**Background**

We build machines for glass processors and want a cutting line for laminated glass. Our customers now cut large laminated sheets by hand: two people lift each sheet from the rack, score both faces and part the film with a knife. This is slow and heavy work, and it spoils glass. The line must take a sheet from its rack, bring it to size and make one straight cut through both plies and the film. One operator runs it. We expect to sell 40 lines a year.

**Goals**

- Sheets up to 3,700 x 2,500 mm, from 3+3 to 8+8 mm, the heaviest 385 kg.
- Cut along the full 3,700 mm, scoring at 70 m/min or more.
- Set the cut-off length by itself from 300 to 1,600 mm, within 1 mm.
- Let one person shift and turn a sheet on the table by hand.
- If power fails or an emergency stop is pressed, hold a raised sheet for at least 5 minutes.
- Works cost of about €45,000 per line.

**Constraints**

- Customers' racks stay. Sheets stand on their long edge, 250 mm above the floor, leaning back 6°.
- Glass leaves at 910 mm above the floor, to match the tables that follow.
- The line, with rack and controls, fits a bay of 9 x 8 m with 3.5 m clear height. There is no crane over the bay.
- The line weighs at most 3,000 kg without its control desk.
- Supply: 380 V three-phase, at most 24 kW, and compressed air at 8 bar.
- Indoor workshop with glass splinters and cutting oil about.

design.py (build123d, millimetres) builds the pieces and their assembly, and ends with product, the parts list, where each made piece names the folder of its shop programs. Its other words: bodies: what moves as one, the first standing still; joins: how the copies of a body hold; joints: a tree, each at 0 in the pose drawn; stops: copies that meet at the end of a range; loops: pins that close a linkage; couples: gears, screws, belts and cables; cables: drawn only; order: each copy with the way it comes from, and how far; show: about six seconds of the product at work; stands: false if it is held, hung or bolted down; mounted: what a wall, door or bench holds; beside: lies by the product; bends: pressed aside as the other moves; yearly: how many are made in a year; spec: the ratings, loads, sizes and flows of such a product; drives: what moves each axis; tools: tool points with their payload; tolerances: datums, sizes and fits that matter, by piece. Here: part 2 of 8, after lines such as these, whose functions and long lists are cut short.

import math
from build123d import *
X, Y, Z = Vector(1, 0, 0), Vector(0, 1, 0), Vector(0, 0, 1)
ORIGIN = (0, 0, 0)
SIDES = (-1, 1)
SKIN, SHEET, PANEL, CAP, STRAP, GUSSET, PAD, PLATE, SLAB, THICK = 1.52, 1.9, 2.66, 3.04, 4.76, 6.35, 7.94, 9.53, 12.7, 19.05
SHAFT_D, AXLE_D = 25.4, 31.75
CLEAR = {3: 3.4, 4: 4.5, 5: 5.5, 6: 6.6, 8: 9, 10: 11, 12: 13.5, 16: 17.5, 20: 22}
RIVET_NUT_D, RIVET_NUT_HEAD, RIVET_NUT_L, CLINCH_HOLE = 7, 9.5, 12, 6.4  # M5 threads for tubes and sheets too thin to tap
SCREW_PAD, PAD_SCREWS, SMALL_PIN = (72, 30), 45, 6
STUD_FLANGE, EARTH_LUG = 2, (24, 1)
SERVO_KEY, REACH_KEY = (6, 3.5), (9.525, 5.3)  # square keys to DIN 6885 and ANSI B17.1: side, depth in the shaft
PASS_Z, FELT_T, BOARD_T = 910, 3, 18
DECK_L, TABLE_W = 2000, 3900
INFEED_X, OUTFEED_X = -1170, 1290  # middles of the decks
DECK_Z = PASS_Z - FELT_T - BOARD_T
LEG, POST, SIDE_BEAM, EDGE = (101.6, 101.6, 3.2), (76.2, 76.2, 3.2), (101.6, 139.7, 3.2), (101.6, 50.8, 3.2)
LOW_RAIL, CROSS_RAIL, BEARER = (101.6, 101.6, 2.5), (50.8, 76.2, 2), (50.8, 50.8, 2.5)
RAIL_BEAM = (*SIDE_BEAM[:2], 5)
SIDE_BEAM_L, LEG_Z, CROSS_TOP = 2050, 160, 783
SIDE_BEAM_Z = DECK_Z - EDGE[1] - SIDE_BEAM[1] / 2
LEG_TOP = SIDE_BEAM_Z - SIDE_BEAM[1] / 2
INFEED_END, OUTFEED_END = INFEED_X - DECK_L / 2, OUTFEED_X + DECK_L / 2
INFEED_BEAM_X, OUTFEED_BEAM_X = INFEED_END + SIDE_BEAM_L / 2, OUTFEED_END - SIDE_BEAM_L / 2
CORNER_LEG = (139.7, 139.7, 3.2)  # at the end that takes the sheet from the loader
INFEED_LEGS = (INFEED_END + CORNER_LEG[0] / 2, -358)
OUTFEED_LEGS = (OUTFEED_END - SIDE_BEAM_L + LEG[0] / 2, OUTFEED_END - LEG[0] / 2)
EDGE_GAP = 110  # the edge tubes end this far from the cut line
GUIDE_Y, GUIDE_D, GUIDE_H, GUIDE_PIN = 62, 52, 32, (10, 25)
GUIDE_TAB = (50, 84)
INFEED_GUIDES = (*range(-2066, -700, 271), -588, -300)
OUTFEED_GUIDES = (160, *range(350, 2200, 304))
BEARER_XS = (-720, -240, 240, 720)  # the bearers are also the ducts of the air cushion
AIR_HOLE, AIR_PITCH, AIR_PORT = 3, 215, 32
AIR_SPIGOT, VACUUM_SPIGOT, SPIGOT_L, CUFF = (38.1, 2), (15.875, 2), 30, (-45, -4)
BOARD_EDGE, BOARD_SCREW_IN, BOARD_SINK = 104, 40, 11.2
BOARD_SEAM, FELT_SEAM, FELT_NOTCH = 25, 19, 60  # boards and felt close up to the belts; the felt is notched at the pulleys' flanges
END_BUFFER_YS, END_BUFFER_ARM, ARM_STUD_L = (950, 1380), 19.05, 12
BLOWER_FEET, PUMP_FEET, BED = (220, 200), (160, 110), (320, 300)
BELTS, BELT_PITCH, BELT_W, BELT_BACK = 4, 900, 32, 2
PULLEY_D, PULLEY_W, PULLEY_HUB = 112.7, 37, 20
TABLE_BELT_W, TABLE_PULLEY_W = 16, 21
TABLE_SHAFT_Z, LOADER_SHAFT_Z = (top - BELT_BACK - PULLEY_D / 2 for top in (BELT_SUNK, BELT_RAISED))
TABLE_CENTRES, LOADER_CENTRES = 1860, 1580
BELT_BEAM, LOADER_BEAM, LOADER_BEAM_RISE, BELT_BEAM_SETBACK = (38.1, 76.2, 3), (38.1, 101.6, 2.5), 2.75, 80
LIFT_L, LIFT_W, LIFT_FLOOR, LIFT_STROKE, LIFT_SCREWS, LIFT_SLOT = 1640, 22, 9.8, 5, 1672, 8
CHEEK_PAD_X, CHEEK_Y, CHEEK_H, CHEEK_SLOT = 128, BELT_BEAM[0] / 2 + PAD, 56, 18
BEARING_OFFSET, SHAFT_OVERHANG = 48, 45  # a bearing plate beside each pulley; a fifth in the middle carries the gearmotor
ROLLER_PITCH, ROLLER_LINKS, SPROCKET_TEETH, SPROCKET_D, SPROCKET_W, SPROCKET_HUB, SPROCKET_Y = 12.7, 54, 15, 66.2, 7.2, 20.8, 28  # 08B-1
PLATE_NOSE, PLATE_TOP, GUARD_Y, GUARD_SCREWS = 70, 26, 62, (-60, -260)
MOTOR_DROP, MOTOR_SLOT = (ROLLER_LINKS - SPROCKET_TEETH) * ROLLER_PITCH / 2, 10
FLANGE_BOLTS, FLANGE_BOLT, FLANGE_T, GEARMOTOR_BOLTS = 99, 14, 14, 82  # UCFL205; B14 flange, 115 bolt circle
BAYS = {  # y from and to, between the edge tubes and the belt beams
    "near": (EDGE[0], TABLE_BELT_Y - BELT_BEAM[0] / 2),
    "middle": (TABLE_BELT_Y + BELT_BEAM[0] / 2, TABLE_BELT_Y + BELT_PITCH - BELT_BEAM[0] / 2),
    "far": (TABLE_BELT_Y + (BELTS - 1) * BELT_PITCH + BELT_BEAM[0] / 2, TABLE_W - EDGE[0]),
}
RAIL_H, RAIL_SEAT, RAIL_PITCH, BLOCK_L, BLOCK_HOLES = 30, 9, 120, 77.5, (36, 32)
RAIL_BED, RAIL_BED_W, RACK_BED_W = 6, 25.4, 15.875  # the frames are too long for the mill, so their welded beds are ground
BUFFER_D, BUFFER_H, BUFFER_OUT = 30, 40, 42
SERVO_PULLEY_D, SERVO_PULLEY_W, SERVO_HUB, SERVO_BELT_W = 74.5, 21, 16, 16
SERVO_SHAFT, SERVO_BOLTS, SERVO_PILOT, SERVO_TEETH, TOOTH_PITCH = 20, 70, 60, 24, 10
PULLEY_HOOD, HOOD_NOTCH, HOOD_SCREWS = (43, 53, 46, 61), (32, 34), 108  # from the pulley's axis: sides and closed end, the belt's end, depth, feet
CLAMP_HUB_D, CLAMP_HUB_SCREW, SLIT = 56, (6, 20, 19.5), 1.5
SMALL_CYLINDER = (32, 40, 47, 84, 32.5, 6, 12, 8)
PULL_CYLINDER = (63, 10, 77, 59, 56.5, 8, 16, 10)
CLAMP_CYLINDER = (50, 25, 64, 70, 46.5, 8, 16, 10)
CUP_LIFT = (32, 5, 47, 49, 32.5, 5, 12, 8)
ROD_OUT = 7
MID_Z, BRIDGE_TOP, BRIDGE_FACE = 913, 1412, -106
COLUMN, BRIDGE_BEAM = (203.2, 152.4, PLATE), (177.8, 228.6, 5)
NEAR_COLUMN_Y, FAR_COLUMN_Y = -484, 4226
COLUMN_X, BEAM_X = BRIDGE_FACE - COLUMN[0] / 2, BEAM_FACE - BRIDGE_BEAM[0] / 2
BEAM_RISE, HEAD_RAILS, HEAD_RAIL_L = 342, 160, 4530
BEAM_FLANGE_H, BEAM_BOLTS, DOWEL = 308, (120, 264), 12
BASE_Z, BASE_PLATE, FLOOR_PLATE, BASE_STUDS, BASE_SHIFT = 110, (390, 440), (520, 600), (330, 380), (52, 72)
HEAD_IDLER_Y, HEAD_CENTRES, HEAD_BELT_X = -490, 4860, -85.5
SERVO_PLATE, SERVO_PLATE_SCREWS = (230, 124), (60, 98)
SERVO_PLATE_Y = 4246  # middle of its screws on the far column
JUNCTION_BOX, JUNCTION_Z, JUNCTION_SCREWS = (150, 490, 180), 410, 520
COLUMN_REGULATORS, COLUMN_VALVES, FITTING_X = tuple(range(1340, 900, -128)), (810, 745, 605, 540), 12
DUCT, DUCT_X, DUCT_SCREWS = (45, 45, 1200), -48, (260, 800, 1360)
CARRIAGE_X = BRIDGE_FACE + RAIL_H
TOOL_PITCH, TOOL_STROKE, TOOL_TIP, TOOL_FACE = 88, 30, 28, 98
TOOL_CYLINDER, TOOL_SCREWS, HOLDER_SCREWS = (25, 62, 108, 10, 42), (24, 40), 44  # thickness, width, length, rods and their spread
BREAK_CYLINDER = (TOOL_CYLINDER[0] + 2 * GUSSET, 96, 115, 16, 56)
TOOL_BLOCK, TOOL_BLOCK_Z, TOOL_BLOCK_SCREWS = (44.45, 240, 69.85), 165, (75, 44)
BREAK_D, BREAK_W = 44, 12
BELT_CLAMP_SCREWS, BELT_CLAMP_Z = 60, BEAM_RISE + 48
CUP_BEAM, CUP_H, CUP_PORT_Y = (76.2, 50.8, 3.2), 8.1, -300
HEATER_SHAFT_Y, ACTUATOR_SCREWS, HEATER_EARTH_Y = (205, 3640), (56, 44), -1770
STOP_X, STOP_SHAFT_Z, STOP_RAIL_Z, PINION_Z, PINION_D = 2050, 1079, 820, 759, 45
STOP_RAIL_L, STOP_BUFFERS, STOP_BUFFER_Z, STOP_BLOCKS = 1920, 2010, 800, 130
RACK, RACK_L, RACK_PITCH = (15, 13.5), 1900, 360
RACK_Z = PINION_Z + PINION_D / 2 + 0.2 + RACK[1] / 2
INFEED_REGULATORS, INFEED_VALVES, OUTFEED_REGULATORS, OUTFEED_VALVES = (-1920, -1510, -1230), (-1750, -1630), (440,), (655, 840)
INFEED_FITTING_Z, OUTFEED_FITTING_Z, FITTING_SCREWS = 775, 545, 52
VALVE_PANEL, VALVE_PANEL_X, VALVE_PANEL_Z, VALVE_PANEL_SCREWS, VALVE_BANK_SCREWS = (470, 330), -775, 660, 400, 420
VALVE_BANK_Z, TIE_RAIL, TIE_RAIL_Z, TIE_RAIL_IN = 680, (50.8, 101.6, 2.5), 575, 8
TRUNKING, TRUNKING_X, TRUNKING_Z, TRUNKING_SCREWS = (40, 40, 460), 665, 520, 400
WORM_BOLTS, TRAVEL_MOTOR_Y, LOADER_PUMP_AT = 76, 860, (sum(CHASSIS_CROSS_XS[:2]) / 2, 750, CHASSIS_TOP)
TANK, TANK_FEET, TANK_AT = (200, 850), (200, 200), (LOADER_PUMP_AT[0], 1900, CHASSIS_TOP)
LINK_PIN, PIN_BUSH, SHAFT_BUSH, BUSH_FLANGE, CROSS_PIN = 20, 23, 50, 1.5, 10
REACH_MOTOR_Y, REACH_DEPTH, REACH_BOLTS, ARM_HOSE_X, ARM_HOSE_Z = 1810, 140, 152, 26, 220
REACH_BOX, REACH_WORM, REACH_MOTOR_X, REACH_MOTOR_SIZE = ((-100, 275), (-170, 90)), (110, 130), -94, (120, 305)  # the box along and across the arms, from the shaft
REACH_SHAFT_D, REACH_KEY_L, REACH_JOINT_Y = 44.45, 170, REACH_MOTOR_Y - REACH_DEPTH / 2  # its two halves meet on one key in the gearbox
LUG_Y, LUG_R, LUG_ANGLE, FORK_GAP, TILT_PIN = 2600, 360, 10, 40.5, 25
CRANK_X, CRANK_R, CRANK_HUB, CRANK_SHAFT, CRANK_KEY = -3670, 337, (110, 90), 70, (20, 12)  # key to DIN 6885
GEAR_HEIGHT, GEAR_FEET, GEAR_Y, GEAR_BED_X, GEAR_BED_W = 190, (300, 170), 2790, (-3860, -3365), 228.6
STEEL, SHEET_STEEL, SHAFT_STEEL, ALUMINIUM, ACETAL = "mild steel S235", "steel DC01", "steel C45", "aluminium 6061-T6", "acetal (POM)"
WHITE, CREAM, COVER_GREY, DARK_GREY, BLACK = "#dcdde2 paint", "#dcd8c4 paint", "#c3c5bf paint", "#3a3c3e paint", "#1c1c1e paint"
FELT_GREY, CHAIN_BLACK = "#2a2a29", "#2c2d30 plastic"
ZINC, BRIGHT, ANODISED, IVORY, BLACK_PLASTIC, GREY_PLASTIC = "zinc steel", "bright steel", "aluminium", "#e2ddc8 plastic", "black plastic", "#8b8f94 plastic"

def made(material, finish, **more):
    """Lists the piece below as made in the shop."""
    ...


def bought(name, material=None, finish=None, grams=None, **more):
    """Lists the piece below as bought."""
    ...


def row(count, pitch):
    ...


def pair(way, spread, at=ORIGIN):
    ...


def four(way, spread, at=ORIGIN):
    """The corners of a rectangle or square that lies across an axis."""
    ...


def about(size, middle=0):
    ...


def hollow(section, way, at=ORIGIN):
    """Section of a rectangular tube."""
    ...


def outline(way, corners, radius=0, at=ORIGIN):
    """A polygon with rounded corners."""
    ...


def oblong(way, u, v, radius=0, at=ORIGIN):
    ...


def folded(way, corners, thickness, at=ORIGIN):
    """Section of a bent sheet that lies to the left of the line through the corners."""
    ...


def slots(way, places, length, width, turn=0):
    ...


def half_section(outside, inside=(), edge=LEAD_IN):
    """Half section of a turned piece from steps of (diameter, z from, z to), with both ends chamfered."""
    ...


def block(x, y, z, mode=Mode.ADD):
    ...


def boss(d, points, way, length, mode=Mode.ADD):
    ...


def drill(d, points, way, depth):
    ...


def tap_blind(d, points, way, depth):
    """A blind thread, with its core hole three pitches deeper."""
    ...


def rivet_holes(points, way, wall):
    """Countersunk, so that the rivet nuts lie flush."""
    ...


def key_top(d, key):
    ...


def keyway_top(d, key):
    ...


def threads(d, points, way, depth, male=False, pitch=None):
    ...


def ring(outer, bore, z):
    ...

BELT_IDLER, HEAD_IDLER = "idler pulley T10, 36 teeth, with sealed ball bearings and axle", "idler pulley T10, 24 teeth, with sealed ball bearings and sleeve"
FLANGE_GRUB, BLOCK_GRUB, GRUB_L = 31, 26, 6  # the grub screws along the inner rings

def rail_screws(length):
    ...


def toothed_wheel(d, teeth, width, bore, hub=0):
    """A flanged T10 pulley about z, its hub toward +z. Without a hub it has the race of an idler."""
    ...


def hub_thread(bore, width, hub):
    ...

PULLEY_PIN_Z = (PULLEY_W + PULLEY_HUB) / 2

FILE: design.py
def pinned_pulley(width):
    with BuildPart() as pulley:
        add(toothed_wheel(PULLEY_D, 36, width, SHAFT_D, PULLEY_HUB + (PULLEY_W - width) / 2))
        drill(SMALL_PIN, [(0, -SHAFT_D, PULLEY_PIN_Z)], Y, 2 * SHAFT_D)
    return pulley.part


@bought("timing pulley T10, 36 teeth, 32 mm belt, bore 25.4, cross hole 6", "aluminium", ANODISED, 950)
def make_belt_pulley():
    return pinned_pulley(PULLEY_W)


@bought("timing pulley T10, 36 teeth, 16 mm belt, bore 25.4, cross hole 6", "aluminium", ANODISED, 600)
def make_table_pulley():
    return pinned_pulley(TABLE_PULLEY_W)


SPROCKET_PIN_Z, MOTOR_KEY = (SPROCKET_W + SPROCKET_HUB) / 2, (6.35, 15.5)  # the key's width, and its top from the axis


def sprocket(keyed):
    with BuildPart() as wheel:
        with BuildSketch():
            Circle(SPROCKET_D / 2)
            with PolarLocations(ROLLER_PITCH / 2 / math.sin(math.pi / SPROCKET_TEETH) + 2, SPROCKET_TEETH):
                SlotCenterToCenter(4, 8.6, mode=Mode.SUBTRACT)
        extrude(amount=SPROCKET_W / 2, both=True)
        boss(SHAFT_D + 20, [ORIGIN], Z, SPROCKET_W / 2 + SPROCKET_HUB)
        Hole(SHAFT_D / 2)
        if keyed:
            block((0, MOTOR_KEY[1] + 0.2), about(MOTOR_KEY[0]), about(60), Mode.SUBTRACT)
            drill(8, [(0, 0, SPROCKET_PIN_Z)], Y, SHAFT_D)
        else:
            drill(SMALL_PIN, [(0, -SHAFT_D, SPROCKET_PIN_Z)], Y, 2 * SHAFT_D)
    return wheel.part


@bought("sprocket 08B-1, 15 teeth, bore 25.4, keyway 6.35", SHAFT_STEEL, "blackened steel", 290, threads=hub_thread(SHAFT_D, SPROCKET_W, SPROCKET_HUB))
def make_motor_sprocket():
    return sprocket(True)


@bought("sprocket 08B-1, 15 teeth, bore 25.4, cross hole 6", SHAFT_STEEL, "blackened steel", 290)
def make_shaft_sprocket():
    return sprocket(False)


@bought("timing pulley T10, 24 teeth, 16 mm belt, bore 20, keyway 6.35", "aluminium", ANODISED, 260, threads=hub_thread(SERVO_SHAFT, SERVO_PULLEY_W, SERVO_HUB))
def make_servo_pulley():
    with BuildPart() as pulley:
        add(toothed_wheel(SERVO_PULLEY_D, SERVO_TEETH, SERVO_PULLEY_W, SERVO_SHAFT, SERVO_HUB))
        block((0, keyway_top(SERVO_SHAFT, SERVO_KEY)), about(SERVO_KEY[0]), about(60), Mode.SUBTRACT)
        drill(8, [(0, 0, (SERVO_PULLEY_W + SERVO_HUB) / 2)], Y, SERVO_SHAFT)
    return pulley.part


CLAMP_HUB_NUT = [(-SLIT / 2, *CLAMP_HUB_SCREW[1:])]


@bought("timing pulley T10, 24 teeth, 16 mm belt, bore 25.4, with slit clamp hub, 80 N m", "steel", "blackened steel", 760, threads=threads(6, CLAMP_HUB_NUT, -X, 15))
def make_cross_shaft_pulley():
    """The clamp lets the fitter set the stop beam square."""
    with BuildPart() as pulley:
        face = SERVO_PULLEY_W / 2
        add(toothed_wheel(SERVO_PULLEY_D, SERVO_TEETH, SERVO_PULLEY_W, SHAFT_D, SERVO_HUB))
        add(ring(CLAMP_HUB_D, SHAFT_D + 4, (face, face + SERVO_HUB)))
        block(about(CLAMP_HUB_D), (-6, CLAMP_HUB_D), (face, face + SLIT), Mode.SUBTRACT)
        block(about(SLIT), (0, CLAMP_HUB_D), (face, face + SERVO_HUB), Mode.SUBTRACT)
        drill(10.5, [CLAMP_HUB_SCREW], X, CLAMP_HUB_D / 2)
        drill(CLEAR[6], [CLAMP_HUB_SCREW], -X, CLAMP_HUB_SCREW[0])
        drill(6, CLAMP_HUB_NUT, -X, CLAMP_HUB_D / 2)
    return pulley.part


@bought(BELT_IDLER, "aluminium", ANODISED, 950)
def make_belt_idler():
    return toothed_wheel(PULLEY_D, 36, PULLEY_W, 20.1)


TABLE_IDLER = "idler pulley T10, 36 teeth, 16 mm belt, with sealed ball bearings and axle"
IDLER_THREADS = [t for s in SIDES for t in threads(8, [Z * s * CHEEK_Y], Z * -s, 15)]


def idler_axle():
    with BuildPart() as axle:
        revolve(half_section([(20, -CHEEK_Y, -6), (28.1, -6, 6), (20, 6, CHEEK_Y)], [(8, -CHEEK_Y, CHEEK_Y)]), Axis.Z)
    return axle.part


@bought(BELT_IDLER, "steel", BRIGHT, 110, threads=IDLER_THREADS)
def make_belt_idler_axle():
    return idler_axle()


@bought(TABLE_IDLER, "aluminium", ANODISED, 560)
def make_table_idler():
    return toothed_wheel(PULLEY_D, 36, TABLE_PULLEY_W, 20.1)


@bought(TABLE_IDLER, "steel", BRIGHT, 110, threads=IDLER_THREADS)
def make_table_idler_axle():
    return idler_axle()


@bought(HEAD_IDLER, "aluminium", ANODISED, 240)
def make_head_idler():
    return toothed_wheel(SERVO_PULLEY_D, SERVO_TEETH, SERVO_PULLEY_W, 22.1)


@bought(HEAD_IDLER, "steel", BRIGHT, 80)
def make_head_idler_sleeve():
    with BuildPart() as sleeve:
        back = BRIDGE_FACE - HEAD_BELT_X
        revolve(half_section([(22, back, -6), (30.1, -6, 6), (22, 6, 11.5)], [(10.2, back, 11.5)]), Axis.Z)
    return sleeve.part


def belt_loop(d, centres, width):
    """The belt's back round two like pulleys, the second along x; its teeth are left out"""
    with BuildPart() as belt:
        with BuildSketch(), Locations((centres / 2, 0)):
            SlotCenterToCenter(centres, d + 2 * BELT_BACK)
            SlotCenterToCenter(centres, d, mode=Mode.SUBTRACT)
        extrude(amount=width / 2, both=True)
    return belt.part


@bought("timing belt T10, 16 wide, 4080 long, nylon-faced teeth, joined in place", "rubber", FELT_GREY + " rubber", 300, flexible=True)
def make_table_belt():
    return belt_loop(PULLEY_D, TABLE_CENTRES, TABLE_BELT_W)


@bought("timing belt T10, 32 wide, 3520 long, nylon-faced teeth, joined in place", "rubber", "black rubber", 520, flexible=True)
def make_loader_belt():
    return belt_loop(PULLEY_D, LOADER_CENTRES, BELT_W)


@bought("roller chain 08B-1, 54 pitches, with connecting link", "steel", "blackened steel", 480)
def make_roller_chain():
    """Its links are drawn as one band over the teeth"""
    with BuildPart() as chain:
        for outer, inner, width, mode in ((SPROCKET_D + 6.6, SPROCKET_D - 17, 14.5, Mode.ADD), (SPROCKET_D, SPROCKET_D - 20, 7.75, Mode.SUBTRACT)):
            with BuildSketch(), Locations((MOTOR_DROP / 2, 0)):
                SlotCenterToCenter(MOTOR_DROP, outer)
                SlotCenterToCenter(MOTOR_DROP, inner, mode=Mode.SUBTRACT)
            extrude(amount=width / 2, both=True, mode=mode)
    return chain.part


LIFT_UNIT = "pneumatic hose lift rail for a 16 belt, actuator 1700 long, 5 stroke, 3000 N at 2 bar"


@bought(LIFT_UNIT, "aluminium", BLACK, 650)
def make_lift_channel():
    """The flat hose lies in its floor."""
    with BuildPart() as channel:
        lip = LIFT_FLOOR + 2 + LIFT_STROKE
        block(about(LIFT_SCREWS + 26), about(LIFT_W), (0, lip + 1.5))
        block(about(LIFT_SCREWS + 26), about(TABLE_BELT_W + 1), (LIFT_FLOOR, lip + 1.5), Mode.SUBTRACT)
        block(about(LIFT_L + 0.2), about(TABLE_BELT_W + 3.6), (LIFT_FLOOR, lip), Mode.SUBTRACT)
        extrude(slots(Z, [(x, 0) for x in row(2, LIFT_SCREWS)], LIFT_SLOT, CLEAR[3]), LIFT_FLOOR, mode=Mode.SUBTRACT)
    return channel.part


@bought(LIFT_UNIT, "UHMW polyethylene", BLACK_PLASTIC, 150)
def make_lift_strip():
    with BuildPart() as strip:
        block(about(LIFT_L), about(TABLE_BELT_W + 3.4), (LIFT_FLOOR, LIFT_FLOOR + 2))
        half = [(LIFT_L / 2, LIFT_FLOOR + 2), (LIFT_L / 2 - 30, LIFT_FLOOR + 5.5)]
        extrude(outline(Y, half + [(-x, z) for x, z in half[::-1]]), TABLE_BELT_W / 2 + 0.4, both=True)
    return strip.part


@bought("timing belt T10, 16 wide, steel cords, 9960 long, ends in the clamp", "rubber", "#4a4644 plastic", 740, flexible=True)
def make_head_belt():
    return belt_loop(SERVO_PULLEY_D, HEAD_CENTRES, SERVO_BELT_W)


@bought("timing belt T10, 16 wide, endless, 880 long", "rubber", "black rubber", 65, flexible=True)
def make_stop_belt():
    return belt_loop(SERVO_PULLEY_D, STOP_SHAFT_Z - PINION_Z, SERVO_BELT_W)


@bought("toothed belt clamp T10 with tensioner", "aluminium", ANODISED, 120, threads=threads(6, pair(Y, BELT_CLAMP_SCREWS, (CARRIAGE_X, 0, BELT_CLAMP_Z)), -X, 14))
def make_belt_clamp():
    with BuildPart() as clamp:
        run = BEAM_RISE + SERVO_PULLEY_D / 2
        block((CARRIAGE_X - 20, CARRIAGE_X), about(110), (run - 8, BELT_CLAMP_Z + 7))
        block((CARRIAGE_X - 20, CARRIAGE_X - 1.3), about(110), (run, run + BELT_BACK), Mode.SUBTRACT)
        drill(6, pair(Y, BELT_CLAMP_SCREWS, (CARRIAGE_X, 0, BELT_CLAMP_Z)), -X, 14)
    return clamp.part


RACK_SET = "rack and pinion set, module 1.5, 30 teeth, rack 15 x 15 x 1900"
PINION_GRUB = 23


@bought(RACK_SET, SHAFT_STEEL, "blackened steel", 2950)
def make_rack():
    """Drawn to its pitch line, lying on z = 0."""
    with BuildPart() as rack:
        block(about(RACK_L), about(RACK[1]), (0, RACK[0]))
        with Locations(*[(x, 0, RACK[0]) for x in row(6, RACK_PITCH)]):
            CounterBoreHole(CLEAR[5] / 2, 4.75, RACK[0] - RAIL_SEAT)
    return rack.part


@bought(RACK_SET, SHAFT_STEEL, "blackened steel", 210, threads=threads(6, [(0, SERVO_SHAFT / 2, PINION_GRUB)], Y, GRUB_L))
def make_pinion():
    with BuildPart() as pinion:
        revolve(half_section([(PINION_D, 2, 17), (SERVO_SHAFT + 2 * GRUB_L, 17, 28), (26, 28, RAIL_H)], [(SERVO_SHAFT, 2, RAIL_H)]), Axis.Z)
        block((0, keyway_top(SERVO_SHAFT, SERVO_KEY)), about(SERVO_KEY[0]), (0, RAIL_H), Mode.SUBTRACT)
        drill(6, [(0, 0, PINION_GRUB)], Y, SERVO_SHAFT)
    return pinion.part


# ---------------------------------------------------------------- Bought motors, cylinders and pumps

BELT_MOTOR = "helical geared motor 380 V 0.75 kW, 20:1, 70 rpm, 95 N m, flange 140"
HEAD_SERVO = "AC servo motor 220 V 750 W, 2.4 N m, 17-bit absolute encoder, with right-angle planetary gearbox 5:1"
STOP_SERVO = "AC servo motor 220 V 750 W, 2.4 N m, 17-bit absolute encoder, with hollow-shaft right-angle gearbox 10:1"
TRAVEL_MOTOR = "hollow-shaft worm geared motor 380 V 0.55 kW with brake and rotary limit switch, 60:1, 23 rpm, 130 N m"
REACH_MOTOR = "flat helical geared motor with worm input stage, keyed hollow shaft, 380 V 0.55 kW with brake and rotary limit switch, 600:1, 2.4 rpm, 1450 N m"
TILT_MOTOR = "helical-worm geared motor 380 V 2.2 kW with brake and rotary limit switch, 700:1, 2 rpm, 4800 N m"
MOTOR_PAINT, WORM_DEPTH = "#9a9ea3 paint", 110


def finned_motor(d, at, way, length, box_side):
    """An induction motor's frame with fins, fan cowl and terminal box."""
    with Locations(Plane(at, box_side, way).location):
        Cylinder(d / 2 - 8, length, align=(Align.CENTER, Align.CENTER, Align.MIN))
        with Locations((0, 0, 0.36 * length)), PolarLocations(d / 2 - 6, 12, 15):
            Box(12, 4, 0.56 * length)
        with Locations((0, 0, 0.84 * length)):
            Cylinder(d / 2, 0.32 * length)
        with Locations((d / 2 + 5, 0, 0.34 * length)):
            Box(50, 76, 76)


@bought(BELT_MOTOR, "aluminium", MOTOR_PAINT, 13500, threads=threads(8, four(Z, GEARMOTOR_BOLTS), -Z, 16))
def make_belt_gearmotor():
    with BuildPart() as case:
        boss(140, [ORIGIN], -Z, 130)
        boss(SERVO_PILOT - 0.4, [ORIGIN], Z, 3)
        finned_motor(140, (0, 0, -130), -Z, 220, -Y)
        drill(SHAFT_D + 0.1, [(0, 0, 3)], -Z, 43)
        drill(40.1, [(0, 0, -19.95)], -Z, 20.1)
        drill(8, four(Z, GEARMOTOR_BOLTS), -Z, 16)
    return case.part


def output_shaft(d, length):
    with BuildPart() as shaft:
        revolve(half_section([(40, -40, -20), (d, -20, length)]), Axis.Z)
    return shaft.part


@bought(BELT_MOTOR, "steel", BRIGHT, 600)
def make_belt_gearmotor_shaft():
    """With its parallel key."""
    with BuildPart() as shaft:
        add(output_shaft(SHAFT_D, 54))
        block((0, MOTOR_KEY[1]), about(MOTOR_KEY[0] - 0.04), (16, 51))
    return shaft.part


def servo_case():
    """Gearbox under z = 0, the 80 mm servo toward +x, with its encoder cap and two plugs."""
    extrude(oblong(Z, about(90), about(90), 8), -95)
    boss(SERVO_PILOT - 0.4, [ORIGIN], Z, 3)
    extrude(oblong(X, about(80), about(80, -50), 10, (45, 0, 0)), 170)
    boss(70, [(215, 0, -50)], X, 35)
    boss(22, [(170, 0, -80), (230, 0, -80)], -Z, 30)
    drill(6, four(Z, SERVO_BOLTS), -Z, 14)


@bought(HEAD_SERVO, "aluminium", BLACK, 6600, threads=threads(6, four(Z, SERVO_BOLTS), -Z, 14))
def make_head_servo():
    with BuildPart() as case:
        servo_case()
        drill(SERVO_SHAFT + 0.1, [(0, 0, 3)], -Z, 43)
        drill(40.1, [(0, 0, -19.95)], -Z, 20.1)
    return case.part


@bought(HEAD_SERVO, "steel", BRIGHT, 400)
def make_head_servo_shaft():
    """With its parallel key."""
    with BuildPart() as shaft:
        add(output_shaft(SERVO_SHAFT, 47))
        block((0, key_top(SERVO_SHAFT, SERVO_KEY)), about(SERVO_KEY[0] - 0.04), (12, 44))
    return shaft.part


SLEEVE_GRUB = 22  # a hollow output's collar stands out through the plate that the gearbox sits on
REACH_GRUBS = (SLEEVE_GRUB, -REACH_DEPTH - SLEEVE_GRUB)


def hollow_output(bore, depth, hole, pins=()):
    """With holes for cross pins, or else for a grub screw."""
    with BuildPart() as sleeve:
        rim = bore + 2 * GRUB_L
        revolve(half_section([(rim, -depth, -40), (rim + 10, -40, -20), (rim, -20, 32)], [(bore, -depth, 32)]), Axis.Z)
        drill(hole, [(0, rim, z) for z in pins or [SLEEVE_GRUB]], -Y, rim * (2 if pins else 1))
    return sleeve.part


def hollow_output_seat(bore, depth):
    drill(bore + 2 * GRUB_L + 0.1, [(0, 0, 3)], -Z, depth + 3)
    drill(bore + 2 * GRUB_L + 10.1, [(0, 0, -19.95)], -Z, 20.1)


@bought(STOP_SERVO, "aluminium", BLACK, 6600, threads=threads(6, four(Z, SERVO_BOLTS), -Z, 14))
def make_stop_servo():
    with BuildPart() as case:
        servo_case()
        hollow_output_seat(SHAFT_D, 95)
    return case.part


@bought(STOP_SERVO, "steel", BRIGHT, 600)
def make_stop_servo_sleeve():
    return hollow_output(SHAFT_D, 95, SMALL_PIN, [SLEEVE_GRUB])


@bought(TRAVEL_MOTOR, "aluminium", MOTOR_PAINT, 16000, threads=threads(10, four(Z, WORM_BOLTS), -Z, 18))
def make_travel_gearmotor():
    """Wheel housing under z = 0, the motor toward +x."""
    with BuildPart() as case:
        extrude(oblong(Z, (-66, 72), (-66, 95), 24), -WORM_DEPTH)
        boss(100, [(72, 45, -55)], X, 28)
        finned_motor(130, (100, 45, -55), X, 270, -Z)
        hollow_output_seat(AXLE_D, WORM_DEPTH)
        drill(10, four(Z, WORM_BOLTS), -Z, 18)
    return case.part


@bought(TRAVEL_MOTOR, "steel", BRIGHT, 1100)
def make_travel_gearmotor_sleeve():
    return hollow_output(AXLE_D, WORM_DEPTH, CROSS_PIN, [SLEEVE_GRUB])


REACH_MOTOR_FOOT = Vector(REACH_WORM[0] / 2 + 8, REACH_MOTOR_X, -REACH_DEPTH - REACH_WORM[1] / 2 - 5)
REACH_TERMINALS = REACH_MOTOR_FOOT + Vector(0.34 * REACH_MOTOR_SIZE[1], 0, -REACH_MOTOR_SIZE[0] / 2 - 30)


@bought(REACH_MOTOR, "cast iron", "#c9cbcd paint", 58000, threads=threads(12, four(Z, REACH_BOLTS), -Z, 22))
def make_reach_gearmotor():
    """Gear housing under z = 0. The motor stands beside it on the worm stage, toward +x."""
    with BuildPart() as motor:
        (along, beside), (side, depth), (d, length) = REACH_BOX, REACH_WORM, REACH_MOTOR_SIZE
        extrude(oblong(Z, along, beside, 12), -REACH_DEPTH)
        extrude(oblong(X, (beside[0] + 20, beside[1] - 20), (15 - REACH_DEPTH, -15), 10, (along[1], 0, 0)), 6)
        boss(28, [(along[1], beside[1] - 50, -REACH_DEPTH / 2)], X, 24)  # breather
        extrude(oblong(Z, about(side), about(side, REACH_MOTOR_X), 14, (0, 0, -REACH_DEPTH)), -depth)
        boss(0.7 * side, [(0, REACH_MOTOR_X, -REACH_DEPTH - depth)], -Z, 6)
        boss(d, [REACH_MOTOR_FOOT], -X, 8)
        finned_motor(d, REACH_MOTOR_FOOT, X, length, -Z)
        hollow_output_seat(REACH_SHAFT_D + 8, REACH_DEPTH)
        drill(12, four(Z, REACH_BOLTS), -Z, 22)
    return motor.part


@bought(REACH_MOTOR, "steel", BRIGHT, 3300, threads=threads(8, [(0, REACH_SHAFT_D / 2, z) for z in REACH_GRUBS], Y, 10))
def make_reach_gearmotor_sleeve():
    with BuildPart() as sleeve:
        rim, end = REACH_SHAFT_D + 20, -REACH_DEPTH - 32
        revolve(half_section([(rim, end, -40), (rim + 10, -40, -20), (rim, -20, 32)], [(REACH_SHAFT_D, end, 32)], 1), Axis.Z)
        block((0, keyway_top(REACH_SHAFT_D, REACH_KEY)), about(REACH_KEY[0]), (end, 32), Mode.SUBTRACT)
        drill(8, [(0, 0, z) for z in REACH_GRUBS], Y, rim)
    return sleeve.part


@bought(TILT_MOTOR, "cast iron", "#c9cbcd paint", 125000)
def make_tilt_gearmotor():
    """Foot-mounted, its output along y, the motor toward +x."""
    with BuildPart() as case:
        extrude(oblong(Y, (-125, 125), (-GEAR_HEIGHT + 10, 150), 60), 100, both=True)
        extrude(oblong(Z, about(GEAR_FEET[0] + 44), about(GEAR_FEET[1] + 50), 10, (0, 0, -GEAR_HEIGHT)), 25)
        boss(190, [(0, -112, 0)], Y, 224)
        boss(190, [(120, 0, 30)], X, 140)
        finned_motor(180, (260, 0, 30), X, 340, -Z)
        drill(CRANK_SHAFT + 0.1, [(0, -112, 0)], Y, 112)
        drill(90.1, [(0, -40.05, 0)], Y, 40.1)
        drill(CLEAR[16], four(Z, GEAR_FEET, (0, 0, -GEAR_HEIGHT)), Z, 25)
    return case.part


CRANK_END = LUG_Y - CRANK_HUB[1] / 2 - GEAR_Y + 1  # the shaft ends 1 inside the hub


@bought(TILT_MOTOR, "steel", BRIGHT, 9000, threads=threads(16, [(0, CRANK_END, 0)], Y, 36))
def make_tilt_gearmotor_shaft():
    """With its parallel key."""
    with BuildPart() as shaft:
        boss(CRANK_SHAFT, [ORIGIN], -Y, -CRANK_END)
        boss(90, [ORIGIN], -Y, 40)
        boss(85, [(0, CRANK_END + CRANK_HUB[1] - 1, 0)], Y, 25)
        block(about(CRANK_KEY[0] - 0.04), (CRANK_END + 4, CRANK_END + 84), (0, CRANK_SHAFT / 2 + 4.5))
        drill(16, [(0, CRANK_END, 0)], Y, 36)
    return shaft.part


def cylinder_body(size, tail=0):
    """Rear face on z = 0, rod toward +z, ports toward -y; the tail is the cap of a stroke adjuster."""
    bore, stroke, body, length, square, bolt, rod, _ = size
    with BuildPart() as barrel:
        extrude(oblong(Z, about(body), about(body), 5), length)
        boss(11, [(0, -body / 2, 10), (0, -body / 2, length - 10)], -Y, 12)
        if tail:
            boss(20, [ORIGIN], -Z, tail - 25)
            boss(9, [ORIGIN], -Z, tail)
        drill(bore, [(0, 0, 14)], Z, stroke + 12)
        drill(rod + 0.06, [(0, 0, 14)], Z, length)
        drill(bolt, four(Z, square), Z, 13)
    return barrel.part


def cylinder_rod(size):
    """Drawn right in."""
    bore, _, _, length, _, _, rod, thread = size
    with BuildPart() as piston:
        boss(bore - 0.06, [(0, 0, 14)], Z, 12)
        boss(rod, [(0, 0, 14)], Z, length + ROD_OUT - 14)
        drill(thread, [(0, 0, length + ROD_OUT)], -Z, 16)
    return piston.part


def body_threads(size):
    return threads(size[5], four(Z, size[4]), Z, 13)


def rod_thread(size):
    return threads(size[7], [(0, 0, size[3] + ROD_OUT)], -Z, 16)


CLAMP_UNIT, STOP_UNIT = "compact air cylinder 50 x 25 with reed switch, inside thread M10", "compact air cylinder 32 x 40, adjustable stroke, inside thread M8"
PULL_UNIT, TOOL_UNIT = "compact air cylinder 63 x 10, inside thread M10", "twin-rod guided air cylinder 20 x 30 with reed switch, 375 N at 6 bar"
BREAK_UNIT, SWING_UNIT = "twin-rod guided air cylinder 32 x 30 with reed switch, 1285 N at 8 bar", "rotary air actuator, rack and pinion, 90 degrees, 17 N m at 6 bar"
CUP_LIFT_UNIT = "compact air cylinder 32 x 5 with through holes, inside thread M8"


@bought(CLAMP_UNIT, "aluminium", ANODISED, 560, threads=body_threads(CLAMP_CYLINDER))
def make_clamp_cylinder():
    return cylinder_body(CLAMP_CYLINDER)


@bought(CLAMP_UNIT, "stainless steel", "stainless steel", 140, threads=rod_thread(CLAMP_CYLINDER))
def make_clamp_cylinder_rod():
    return cylinder_rod(CLAMP_CYLINDER)


@bought(CUP_LIFT_UNIT, "aluminium", ANODISED, 220)
def make_cup_lift_cylinder():
    with BuildPart() as barrel:
        add(cylinder_body(CUP_LIFT))
        drill(CLEAR[5], four(Z, CUP_LIFT[4]), Z, CUP_LIFT[3])
    return barrel.part


@bought(CUP_LIFT_UNIT, "stainless steel", "stainless steel", 45, threads=rod_thread(CUP_LIFT))
def make_cup_lift_rod():
    return cylinder_rod(CUP_LIFT)


@bought(STOP_UNIT, "aluminium", "#7d8084 paint", 420, threads=body_threads(SMALL_CYLINDER))
def make_stop_cylinder():
    return cylinder_body(SMALL_CYLINDER, 115)


@bought(STOP_UNIT, "stainless steel", "stainless steel", 65, threads=rod_thread(SMALL_CYLINDER))
def make_stop_cylinder_rod():
    return cylinder_rod(SMALL_CYLINDER)


@bought(PULL_UNIT, "aluminium", ANODISED, 720, threads=body_threads(PULL_CYLINDER))
def make_pull_cylinder():
    return cylinder_body(PULL_CYLINDER)


@bought(PULL_UNIT, "stainless steel", "stainless steel", 160, threads=rod_thread(PULL_CYLINDER))
def make_pull_cylinder_rod():
    return cylinder_rod(PULL_CYLINDER)


def twin_barrel(thick, wide, long, rod, spread):
    """Rods down; z = 0 is the face of the tool plate, drawn in."""
    with BuildPart() as barrel:
        extrude(oblong(Z, about(thick), about(wide), 2, (0, 0, 12)), long)
        drill(rod + 0.06, pair(Y, spread, (0, 0, 12)), Z, 40)
        drill(rod + 8, pair(Y, spread, (0, 0, 51)), Z, TOOL_STROKE + 3)
        drill(CLEAR[5], four(X, TOOL_SCREWS, (-thick / 2, 0, TOOL_BLOCK_Z - TOOL_FACE)), X, thick)
        boss(10, pair(Y, 30, (0, 0, 12 + long)), Z, 12)
    return barrel.part


def twin_rods(thick, wide, long, rod, spread):
    with BuildPart() as slide:
        block(about(thick - 1), about(wide - 2), (0, 11))
        boss(rod, pair(Y, spread, (0, 0, 11)), Z, 40 + TOOL_STROKE)
        boss(rod + 7.9, pair(Y, spread, (0, 0, 51 + TOOL_STROKE)), Z, 3)
        drill(5, pair(Y, HOLDER_SCREWS), Z, 9)
    return slide.part


@bought(TOOL_UNIT, "aluminium", ANODISED, 380)
def make_tool_cylinder():
    return twin_barrel(*TOOL_CYLINDER)


@bought(TOOL_UNIT, "steel", BRIGHT, 150, threads=threads(5, pair(Y, HOLDER_SCREWS), Z, 9))
def make_tool_slide():
    return twin_rods(*TOOL_CYLINDER)


@bought(BREAK_UNIT, "aluminium", ANODISED, 950)
def make_breaker_cylinder():
    return twin_barrel(*BREAK_CYLINDER)


@bought(BREAK_UNIT, "steel", BRIGHT, 420, threads=threads(5, pair(Y, HOLDER_SCREWS), Z, 9))
def make_breaker_slide():
    return twin_rods(*BREAK_CYLINDER)


ROLLER_UNIT = "polyurethane-tyred roller 44 x 12 on a sealed ball bearing, bore 8, 2 kN"


@bought(ROLLER_UNIT, "polyurethane", "#7a4a36 plastic", 35)
def make_break_roller():
    with BuildPart() as roller:
        revolve(half_section([(BREAK_D, *about(BREAK_W - 1))], edge=3), Axis.Z)
        Hole(7.05)
        drill(18.1, [(0, 0, -3.05)], Z, 6.1)
    return roller.part


@bought(ROLLER_UNIT, "bearing steel 100Cr6", BRIGHT, 14)
def make_break_roller_ring():
    with BuildPart() as inner:
        end = BREAK_W / 2
        revolve(half_section([(14, -end, -3), (18, -3, 3), (14, 3, end)], [(8.05, -end, end)], 0.3), Axis.Z)
    return inner.part


@bought(SWING_UNIT, "aluminium", ANODISED, 2100, threads=threads(6, four(Z, ACTUATOR_SCREWS), -Z, 14))
def make_heater_actuator():
    with BuildPart() as case:
        extrude(oblong(Z, about(140), about(68), 6), -90)
        drill(SHAFT_D + 2 * GRUB_L + 0.1, [ORIGIN], -Z, 60.1)
        drill(SHAFT_D + 2 * GRUB_L + 10.1, [(0, 0, -19.95)], -Z, 20.1)
        drill(6, four(Z, ACTUATOR_SCREWS), -Z, 14)
    return case.part


@bought(SWING_UNIT, "steel", BRIGHT, 450, threads=threads(6, [(0, SHAFT_D / 2, SLEEVE_GRUB)], Y, GRUB_L))
def make_heater_actuator_sleeve():
    return hollow_output(SHAFT_D, 60, 6)


@bought("side-channel blower 380 V 4 kW, with inlet filter and relief valve set to 0.25 bar", "aluminium", "#55585c paint", 40000)
def make_blower():
    with BuildPart() as blower:
        extrude(oblong(Z, about(BLOWER_FEET[0] + 36), about(BLOWER_FEET[1] + 36), 8), 6)
        boss(76, pair(X, 110, (0, -150, 42)), Y, 310)
        boss(360, [(0, 160, 190)], Y, 110)
        fillet(blower.edges().filter_by(GeomType.CIRCLE).group_by(Axis.Y)[-1], 40)
        finned_motor(200, (0, 160, 190), -Y, 320, Z)
        drill(CLEAR[8], four(Z, BLOWER_FEET), Z, 6)
    return blower.part


@bought("dry vane vacuum pump 380 V 0.55 kW, 16 m3/h, with filter, check valve, vacuum switch and a release valve that is shut without current", "aluminium", "#55585c paint", 18000)
def make_vacuum_pump():
    with BuildPart() as pump:
        extrude(oblong(Z, about(PUMP_FEET[0] + 30), about(PUMP_FEET[1] + 30), 8), 6)
        extrude(oblong(Y, about(120), (4, 170), 16, (0, 20, 0)), 150, dir=Y)
        finned_motor(130, (0, 20, 95), -Y, 200, Z)
        boss(26, [(0, 100, 170)], Z, 25)
        block((0, 56), about(22, 100), (172, 192))
        drill(CLEAR[8], four(Z, PUMP_FEET), Z, 6)
    return pump.part


TANK_AXIS = TANK[0] / 2 + 12


@bought("vacuum reservoir 24 L on feet, with inlet check valve and a 24 V outlet valve that keeps the cups on without current", "steel", WHITE, 11000)
def make_vacuum_tank():
    """With the pump stopped and 1 L/min of leak it holds the heaviest sheet for 13 minutes"""
    with BuildPart() as tank:
        d, length = TANK
        boss(d, [(0, -length / 2, TANK_AXIS)], Y, length)
        fillet(tank.edges().filter_by(GeomType.CIRCLE), 60)
        boss(40, [(0, -length / 2 - 30, TANK_AXIS)], Y, length + 60)
        extrude(oblong(Z, about(TANK_FEET[0] + 30), about(TANK_FEET[1] + 30), 8), 6)
        for y in row(2, TANK_FEET[1]):
            block(about(120), about(6, y), (0, 50))
        drill(CLEAR[8], four(Z, TANK_FEET), Z, 6)
    return tank.part


# ---------------------------------------------------------------- Table frames


def plain_tube(section, way, length):
    """A length of tube about its middle."""
    with BuildPart() as tube:
        extrude(hollow(section, way), length / 2, both=True)
    return tube.part


def upright(section, height):
    """A length of tube standing on z = 0."""
    with BuildPart() as tube:
        extrude(hollow(section, Z), height)
    return tube.part

def tube_cap(section):
    """Half a wall smaller than its tube all round, which leaves a corner for the weld."""
    with BuildPart() as cap:
        extrude(oblong(Z, about(section[0] - section[2]), about(section[1] - section[2]), 1.5 * section[2]), CAP)
    return cap.part


@made(STEEL, WHITE)
def make_table_leg():
    return upright(LEG, LEG_TOP - LEG_Z)


@made(STEEL, WHITE)
def make_corner_leg():
    return upright(CORNER_LEG, LEG_TOP - CAP - LEG_Z)


@made(STEEL, WHITE)
def make_corner_leg_cap():
    return tube_cap(CORNER_LEG)


@made(STEEL, WHITE)
def make_middle_leg():
    return upright(POST, CROSS_TOP - POST[1] - LEG_Z)


@made(STEEL, WHITE)
def make_side_post():
    return upright(LOW_RAIL, LEG_TOP - LEG_Z - LOW_RAIL[1])


def foot_plate(leg):
    with BuildPart() as plate:
        extrude(oblong(Z, about(leg[0]), about(leg[1])), -THICK)
        drill(16, [ORIGIN], -Z, THICK)
    return plate.part


@made(STEEL, WHITE)
def make_foot_plate():
    return foot_plate(LEG)


@made(STEEL, WHITE)
def make_corner_foot_plate():
    return foot_plate(CORNER_LEG)


@made(STEEL, WHITE)
def make_infeed_low_rail():
    return plain_tube(LOW_RAIL, X, INFEED_LEGS[1] - INFEED_LEGS[0] - (LEG[0] + CORNER_LEG[0]) / 2)


@made(STEEL, WHITE)
def make_outfeed_low_rail():
    with BuildPart() as rail:
        extrude(hollow(LOW_RAIL, X), (OUTFEED_LEGS[1] - OUTFEED_LEGS[0] - LEG[0]) / 2, both=True)
        rivet_holes(pair(X, TRUNKING_SCREWS, (TRUNKING_X - OUTFEED_BEAM_X, 0, LOW_RAIL[1] / 2)), -Z, LOW_RAIL[2])
    return rail.part


TIE_RAIL_XS = [(x + OUTFEED_BEAM_X) / 2 for x in OUTFEED_LEGS]


@made(STEEL, WHITE)
def make_tie_rail():
    with BuildPart() as rail:
        extrude(hollow(TIE_RAIL, X), (OUTFEED_BEAM_X - OUTFEED_LEGS[0] - LEG[0]) / 2, both=True)
        for x in OUTFEED_REGULATORS + OUTFEED_VALVES:
            rivet_holes(pair(X, FITTING_SCREWS, (x - TIE_RAIL_XS[0], -TIE_RAIL[0] / 2, OUTFEED_FITTING_Z - TIE_RAIL_Z)), Y, TIE_RAIL[2])
    return rail.part


@made(STEEL, WHITE)
def make_cross_beam():
    return plain_tube(POST, Y, TABLE_W - 2 * SIDE_BEAM[0])


@made(STEEL, WHITE)
def make_cross_rail():
    return plain_tube(CROSS_RAIL, Y, (TABLE_W - POST[1]) / 2 - LEG[1])


VALVE_PANEL_HOLES = pair(X, VALVE_PANEL_SCREWS, (VALVE_PANEL_X, 0, VALVE_PANEL_Z + VALVE_PANEL[1] / 2 - 15))
VALVE_PANEL_NUTS = pair(X, VALVE_BANK_SCREWS, (0, 0, VALVE_BANK_Z - VALVE_PANEL_Z)) + pair(X, TRUNKING_SCREWS, (0, 0, TRUNKING_Z - VALVE_PANEL_Z))


@made(STEEL, WHITE)
def make_infeed_side_beam():
    with BuildPart() as beam:
        extrude(hollow(SIDE_BEAM, X), SIDE_BEAM_L / 2, both=True)
        fittings = [p for x in INFEED_REGULATORS + INFEED_VALVES for p in pair(X, FITTING_SCREWS, (x, 0, INFEED_FITTING_Z))]
        middle = Vector(INFEED_BEAM_X, SIDE_BEAM[0] / 2, SIDE_BEAM_Z)
        rivet_holes([p - middle for p in fittings + VALVE_PANEL_HOLES], Y, SIDE_BEAM[2])
    return beam.part


@made(STEEL, WHITE)
def make_outfeed_side_beam():
    """Carries the stop beam's rail and rack."""
    with BuildPart() as beam:
        extrude(hollow(RAIL_BEAM, X), SIDE_BEAM_L / 2, both=True)
        face = -RAIL_BEAM[0] / 2
        drill(5, [(x, face, STOP_RAIL_Z - SIDE_BEAM_Z) for x in rail_screws(STOP_RAIL_L)], Y, RAIL_BEAM[2])
        drill(5, [(x, face, RACK_Z - SIDE_BEAM_Z) for x in row(6, RACK_PITCH)], Y, RAIL_BEAM[2])
    return beam.part


def rail_bed(length, width, screws):
    """Flat bar under z = 0. It is stitch-welded to its beam, and its face is then ground straight."""
    with BuildPart() as bed:
        extrude(oblong(X, about(width), (-RAIL_BED, 0)), length / 2, both=True)
        drill(CLEAR[6], [(x, 0, 0) for x in screws], -Z, RAIL_BED)
    return bed.part


@made(STEEL, WHITE)
def make_stop_rail_bed():
    return rail_bed(STOP_RAIL_L, RAIL_BED_W, rail_screws(STOP_RAIL_L))


@made(STEEL, WHITE)
def make_rack_bed():
    return rail_bed(RACK_L, RACK_BED_W, row(6, RACK_PITCH))


@made(STEEL, WHITE)
def make_buffer_lug():
    """About its buffer, welded on at -x."""
    with BuildPart() as lug:
        extrude(oblong(Z, (-BUFFER_OUT, 18), about(40), 3), -PLATE)
        drill(8, [ORIGIN], -Z, PLATE)
    return lug.part


END_BEARER_X = OUTFEED_X + BEARER_XS[-1]
ARM_STUD_X, END_BUFFER_X, END_BUFFER_Z = END_BEARER_X + BEARER[0] / 2, OUTFEED_END + 1, DECK_Z - END_BUFFER_ARM / 2 - 5


@made(STEEL, WHITE)
def make_end_buffer_arm():
    """From the deck's end back to a stud on the last bearer; it is screwed on once the drive shaft is in."""
    with BuildPart() as arm:
        length = END_BUFFER_X - ARM_STUD_X - STUD_FLANGE
        boss(END_BUFFER_ARM, [ORIGIN], -X, length)
        tap_blind(8, [ORIGIN], -X, ARM_STUD_L + 2)
        tap_blind(8, [(-length, 0, 0)], X, ARM_STUD_L + 2)
    return arm.part


@made(STEEL, WHITE)
def make_screw_pad():
    """Welded on a thin wall, it gives two screws their thread."""
    with BuildPart() as pad:
        extrude(oblong(Z, about(SCREW_PAD[0]), about(SCREW_PAD[1]), 4), PAD)
        drill(6, pair(X, PAD_SCREWS), Z, PAD)
    return pad.part


def edge_tube(end, guides):
    """From the bridge (x = 0) to the table's end, drilled for the tips of the guide rollers' pins."""
    with BuildPart() as tube:
        side = math.copysign(1, end)
        extrude(hollow(EDGE, X), end - side * EDGE_GAP)
        drill(CLEAR[8], [(x - side * EDGE_GAP, GUIDE_Y - EDGE[0] / 2, EDGE[1] / 2) for x in guides], -Z, EDGE[2])
    return tube.part


@made(STEEL, WHITE)
def make_infeed_edge_tube():
    return edge_tube(INFEED_END, INFEED_GUIDES)


@made(STEEL, WHITE)
def make_outfeed_edge_tube():
    return edge_tube(OUTFEED_END, OUTFEED_GUIDES)


@made(STEEL, WHITE)
def make_side_cap():
    """Closes a side beam and the edge tube above it."""
    return tube_cap((EDGE[0], EDGE[1] + SIDE_BEAM[1], EDGE[2]))


@made(STEEL, WHITE)
def make_edge_tube_cap():
    return tube_cap(EDGE)


@made(SHEET_STEEL, "#30363c paint")
def make_valve_panel():
    with BuildPart() as panel:
        extrude(oblong(Y, about(VALVE_PANEL[0]), about(VALVE_PANEL[1]), 6), PANEL)
        drill(CLEAR[5], [p - Vector(VALVE_PANEL_X, 0, VALVE_PANEL_Z) for p in VALVE_PANEL_HOLES], -Y, PANEL)
        drill(CLINCH_HOLE, VALVE_PANEL_NUTS, -Y, PANEL)
    return panel.part


def machine_bed(feet):
    with BuildPart() as bed:
        extrude(oblong(Z, about(BED[0]), about(BED[1]), 10), PAD)
        drill(8, four(Z, feet), Z, PAD)
    return bed.part


@made(STEEL, WHITE)
def make_blower_bed():
    return machine_bed(BLOWER_FEET)


@made(STEEL, WHITE)
def make_pump_bed():
    return machine_bed(PUMP_FEET)


@made(STEEL, WHITE)
def make_tank_bed():
    return machine_bed(TANK_FEET)


# ---------------------------------------------------------------- Decks


def bay_width(bay):
    return BAYS[bay][1] - BAYS[bay][0]


def air_holes(bay):
    return row(round(bay_width(bay) / AIR_PITCH), AIR_PITCH)


def board_screws(bay):
    return row(2, bay_width(bay) - 2 * BOARD_SCREW_IN)


def bearer(bay, fed=False):
    with BuildPart() as tube:
        extrude(hollow(BEARER, Y), bay_width(bay) / 2, both=True)
        drill(AIR_HOLE, [(0, y, BEARER[1] / 2) for y in air_holes(bay)], -Z, BEARER[2])
        rivet_holes([(0, y, BEARER[1] / 2) for y in board_screws(bay)], -Z, BEARER[2])
        if fed:
            drill(AIR_PORT, [(0, 0, -BEARER[1] / 2)], Z, BEARER[2])
    return tube.part


def deck_panel(bay, thickness, screwed):
    """Board or felt, about the middle of its bay. It reaches over the belt beams; the far one also covers the edge tube."""
    half, to_belt = bay_width(bay) / 2, (bay_width(bay) + BELT_BEAM[0]) / 2
    reach = to_belt - (BOARD_SEAM if screwed else FELT_SEAM) / 2
    start = -half + BOARD_EDGE - EDGE[0] if bay == "near" else -reach
    end = half + EDGE[0] if bay == "far" else reach
    with BuildPart() as panel:
        extrude(oblong(Z, about(DECK_L), (start, end)), thickness)
        drill(AIR_HOLE, [(x, y, 0) for x in BEARER_XS for y in air_holes(bay)], Z, thickness)
        if screwed:
            with Locations(*[(x, y, thickness) for x in BEARER_XS for y in board_screws(bay)]):
                CounterSinkHole(CLEAR[5] / 2, BOARD_SINK / 2, counter_sink_angle=90)
        else:
            with Locations(*[(x, s * to_belt, thickness / 2) for x in row(2, TABLE_CENTRES) for s, edge in zip(SIDES, ("near", "far")) if bay != edge]):
                Box(FELT_NOTCH, BOARD_SEAM, thickness, mode=Mode.SUBTRACT)
    return panel.part


@made(STEEL, WHITE)
def make_near_bearer():
    return bearer("near")


@made(STEEL, WHITE)
def make_middle_bearer():
    return bearer("middle")


@made(STEEL, WHITE)
def make_feed_bearer():
    return bearer("middle", fed=True)


@made(STEEL, WHITE)
def make_far_bearer():
    return bearer("far")


def round_tube(section, z):
    with BuildPart() as tube:
        d, wall = section
        boss(d, [(0, 0, z[0])], Z, z[1] - z[0])
        drill(d - 2 * wall, [(0, 0, z[0])], Z, z[1] - z[0])
    return tube.part


def hose_cuff(d, wall):
    with BuildPart() as cuff:
        end, mouth = CUFF
        revolve(half_section([(d + 7, end, -22), (d + 9, -22, -10), (d + 7, -10, mouth)], [(d - 2 * wall, end, -SPIGOT_L), (d - 0.4, -SPIGOT_L, mouth)]), Axis.Z)
        boss(9, [(-10, d / 2 + 7, -16)], X, 20)
    return cuff.part


@made(STEEL, WHITE)
def make_air_spigot():
    return round_tube(AIR_SPIGOT, (-SPIGOT_L, 0))


@made(STEEL, WHITE)
def make_vacuum_spigot():
    """Set into the cup beam's wall."""
    return round_tube(VACUUM_SPIGOT, (-SPIGOT_L, CUP_BEAM[2]))


@bought("hose cuff 38 with worm-drive clip", "rubber NBR", "black rubber", 55)
def make_air_cuff():
    return hose_cuff(*AIR_SPIGOT)


@bought("hose cuff 16 with worm-drive clip", "rubber NBR", "black rubber", 25)
def make_vacuum_cuff():
    return hose_cuff(*VACUUM_SPIGOT)


@made("plywood", FELT_GREY + " paint")
def make_near_board():
    return deck_panel("near", BOARD_T, True)


@made("plywood", FELT_GREY + " paint")
def make_middle_board():
    return deck_panel("middle", BOARD_T, True)


@made("plywood", FELT_GREY + " paint")
def make_far_board():
    return deck_panel("far", BOARD_T, True)


@made("felt", FELT_GREY + " felt")
def make_near_felt():
    return deck_panel("near", FELT_T, False)


@made("felt", FELT_GREY + " felt")
def make_middle_felt():
    return deck_panel("middle", FELT_T, False)


@made("felt", FELT_GREY + " felt")
def make_far_felt():
    return deck_panel("far", FELT_T, False)


@made(STEEL, "#a09c90 paint")
def make_guide_tab():
    with BuildPart() as tab:
        extrude(oblong(Z, about(GUIDE_TAB[0]), (GUIDE_D / 2 - GUIDE_TAB[1], GUIDE_D / 2), 5), PAD)
        drill(8, [ORIGIN], Z, PAD)
    return tab.part


@made(ACETAL, IVORY)
def make_guide_roller():
    with BuildPart() as roller:
        seat = GUIDE_PIN[1] - 0.4
        revolve(half_section([(GUIDE_D, 0, GUIDE_H)], [(GUIDE_PIN[0] + 0.1, 0, seat), (20, seat, GUIDE_H)], 1), Axis.Z)
    return roller.part


# ---------------------------------------------------------------- Belt conveyors


@made(STEEL, WHITE)
def make_table_belt_beam():
    """About the middle between its pulleys. It carries a lift rail, and passes the air on from bearer to bearer."""
    with BuildPart() as beam:
        extrude(hollow(BELT_BEAM, X), TABLE_CENTRES / 2 - BELT_BEAM_SETBACK, both=True)
        drill(AIR_PORT, [(x, -BELT_BEAM[0] / 2, DECK_Z - BEARER[1] / 2 - TABLE_SHAFT_Z) for x in BEARER_XS], Y, BELT_BEAM[0])
        drill(3, pair(X, LIFT_SCREWS, (0, 0, BELT_BEAM[1] / 2)), -Z, BELT_BEAM[2])
    return beam.part


@made(STEEL, WHITE)
def make_loader_belt_beam():
    """About the middle between its pulleys. The belt's teeth slide on its top."""
    with BuildPart() as beam:
        extrude(hollow(LOADER_BEAM, X, (0, 0, LOADER_BEAM_RISE)), LOADER_CENTRES / 2 - BELT_BEAM_SETBACK, both=True)
    return beam.part


def belt_stand(top):
    """Closes a belt beam's end and carries it. The belt's return run passes through the window."""
    with BuildPart() as stand:
        foot, neck = CROSS_TOP - TABLE_SHAFT_Z - 60, -CHEEK_H / 2 - 4
        half = [(31, foot), (31, neck - 12), (BELT_BEAM[0] / 2 - 0.5, neck), (BELT_BEAM[0] / 2 - 0.5, top - 0.5)]
        extrude(outline(X, half + [(-u, v) for u, v in half[::-1]], 4), -GUSSET)
        extrude(oblong(X, about(BELT_W + 8), about(14, -PULLEY_D / 2 - 2), 3), -GUSSET, mode=Mode.SUBTRACT)
    return stand.part


@made(STEEL, WHITE)
def make_belt_stand():
    return belt_stand(LOADER_BEAM_RISE + LOADER_BEAM[1] / 2)


@made(STEEL, WHITE)
def make_table_belt_stand():
    return belt_stand(BELT_BEAM[1] / 2)


def shaft_plate(depth, motor):
    """Across the drive shaft, which drops into the slot; welded to the cross beam at +x. The gearmotor slides down to tension the chain."""
    with BuildPart() as plate:
        edge, top, slot = BELT_BEAM_SETBACK, PLATE_TOP, 20
        heel = [(-PLATE_NOSE, -depth)] if motor else [(-PLATE_NOSE, -30), (20, -depth)]
        extrude(outline(Y, [(-PLATE_NOSE, top), *heel, (edge, -depth), (edge, top), (slot, top), (slot, -slot), (-slot, -slot), (-slot, top)], 5), PLATE, dir=Y)
        drill(FLANGE_BOLT, pair(X, FLANGE_BOLTS), Y, PLATE)
        if motor:
            for d, places in ((SERVO_PILOT, [(0, -MOTOR_DROP)]), (10, [(p.X, p.Z - MOTOR_DROP) for p in four(Y, GEARMOTOR_BOLTS)])):
                extrude(slots(Y, places, d + MOTOR_SLOT, d, 90), PLATE, dir=Y, mode=Mode.SUBTRACT)
            tap_blind(5, [(-PLATE_NOSE, PLATE / 2, z) for z in GUARD_SCREWS], X, 10)
    return plate.part


@made(STEEL, WHITE)
def make_bearing_plate():
    return shaft_plate(138, False)


@made(STEEL, WHITE)
def make_gearmotor_plate():
    return shaft_plate(MOTOR_DROP + PLATE_NOSE, True)


@made(SHEET_STEEL, COVER_GREY)
def make_chain_guard():
    with BuildPart() as guard:
        front, end, bottom = -PLATE_NOSE - SKIN, SPROCKET_D / 2 + 22, -MOTOR_DROP - PLATE_NOSE
        extrude(folded(Z, [(end, GUARD_Y), (front, GUARD_Y), (front, -3)], SKIN, (0, 0, bottom)), SPROCKET_D / 2 + 3 - bottom)
        extrude(slots(Y, [(end / 2, 0)], end + SHAFT_D + 6, SHAFT_D + 6), GUARD_Y, dir=Y, mode=Mode.SUBTRACT)
        drill(CLEAR[5], [(front, PLATE / 2, z) for z in GUARD_SCREWS], X, SKIN)
    return guard.part


@made(STEEL, ZINC)
def make_idler_cheek():
    """The slots tension the belt."""
    with BuildPart() as cheek:
        end = CHEEK_PAD_X + PAD_SCREWS / 2 + 18
        extrude(oblong(Y, (-CHEEK_H / 2, end), about(CHEEK_H), 12), STRAP / 2, both=True)
        drill(CLEAR[8], [(0, -STRAP / 2, 0)], Y, STRAP)
        extrude(slots(Y, [(CHEEK_PAD_X + x, 0) for x in row(2, PAD_SCREWS)], CHEEK_SLOT, CLEAR[6]), STRAP, both=True, mode=Mode.SUBTRACT)
    return cheek.part


def bright_shaft(d, ends, pins=(), pin=CROSS_PIN):
    """Bright bar along y, with holes along z for cross pins."""
    with BuildPart() as shaft:
        boss(d, [(0, ends[0], 0)], Y, ends[1] - ends[0])
        if pins:
            drill(pin, [(0, y, -d) for y in pins], Z, 2 * d)
    return shaft.part


@made(SHAFT_STEEL, BRIGHT)
def make_drive_shaft():
    return bright_shaft(SHAFT_D, about((BELTS - 1) * BELT_PITCH + 2 * SHAFT_OVERHANG), [SPROCKET_Y + SPROCKET_PIN_Z, *[y + PULLEY_PIN_Z for y in row(BELTS, BELT_PITCH)]], SMALL_PIN)


# ---------------------------------------------------------------- Bridge


def column(inward):
    """About the middle of the glass; inward is the way to the other column."""
    wall, side, face = COLUMN[2], COLUMN[0] / 2, inward * COLUMN[1] / 2
    with BuildPart() as post:
        extrude(hollow(COLUMN, Z, (0, 0, BASE_Z + SLAB - MID_Z)), BRIDGE_TOP - CAP - BASE_Z - SLAB)
        for s in SIDES:
            beam = Vector(BEAM_X - COLUMN_X, face, s * BEAM_RISE)
            drill(10, four(Y, BEAM_BOLTS, beam), Y * -inward, wall)
            drill(DOWEL, pair(Z, BEAM_BOLTS[1], beam), Y * -inward, wall)
            if inward > 0:
                drill(10, [(side, HEAD_IDLER_Y - NEAR_COLUMN_Y, s * BEAM_RISE)], -X, wall)
                drill(5, pair(Z, HOOD_SCREWS, (side, HEAD_IDLER_Y - NEAR_COLUMN_Y, s * BEAM_RISE)), -X, wall)
            else:
                drill(8, four(X, SERVO_PLATE_SCREWS, (side, SERVO_PLATE_Y - FAR_COLUMN_Y, s * BEAM_RISE)), -X, wall)
        if inward > 0:
            for z in COLUMN_REGULATORS + COLUMN_VALVES:
                drill(5, pair(X, FITTING_SCREWS, (FITTING_X, -face, z - MID_Z)), Y, wall)
            drill(5, [(DUCT_X, -face, z - MID_Z) for z in DUCT_SCREWS], Y, wall)
            drill(6, pair(Z, JUNCTION_SCREWS, (-side, 0, JUNCTION_Z - MID_Z)), X, wall)
    return post.part


@made(STEEL, WHITE)
def make_near_column():
    return column(1)


@made(STEEL, WHITE)
def make_far_column():
    return column(-1)


@made(STEEL, WHITE)
def make_column_cap():
    return tube_cap(COLUMN)


@made(STEEL, WHITE)
def make_base_plate():
    with BuildPart() as plate:
        extrude(oblong(Z, about(BASE_PLATE[0]), about(BASE_PLATE[1]), 12), SLAB / 2, both=True)
        drill(CLEAR[16], four(Z, BASE_STUDS, (0, 0, -SLAB / 2)), Z, SLAB)
    return plate.part
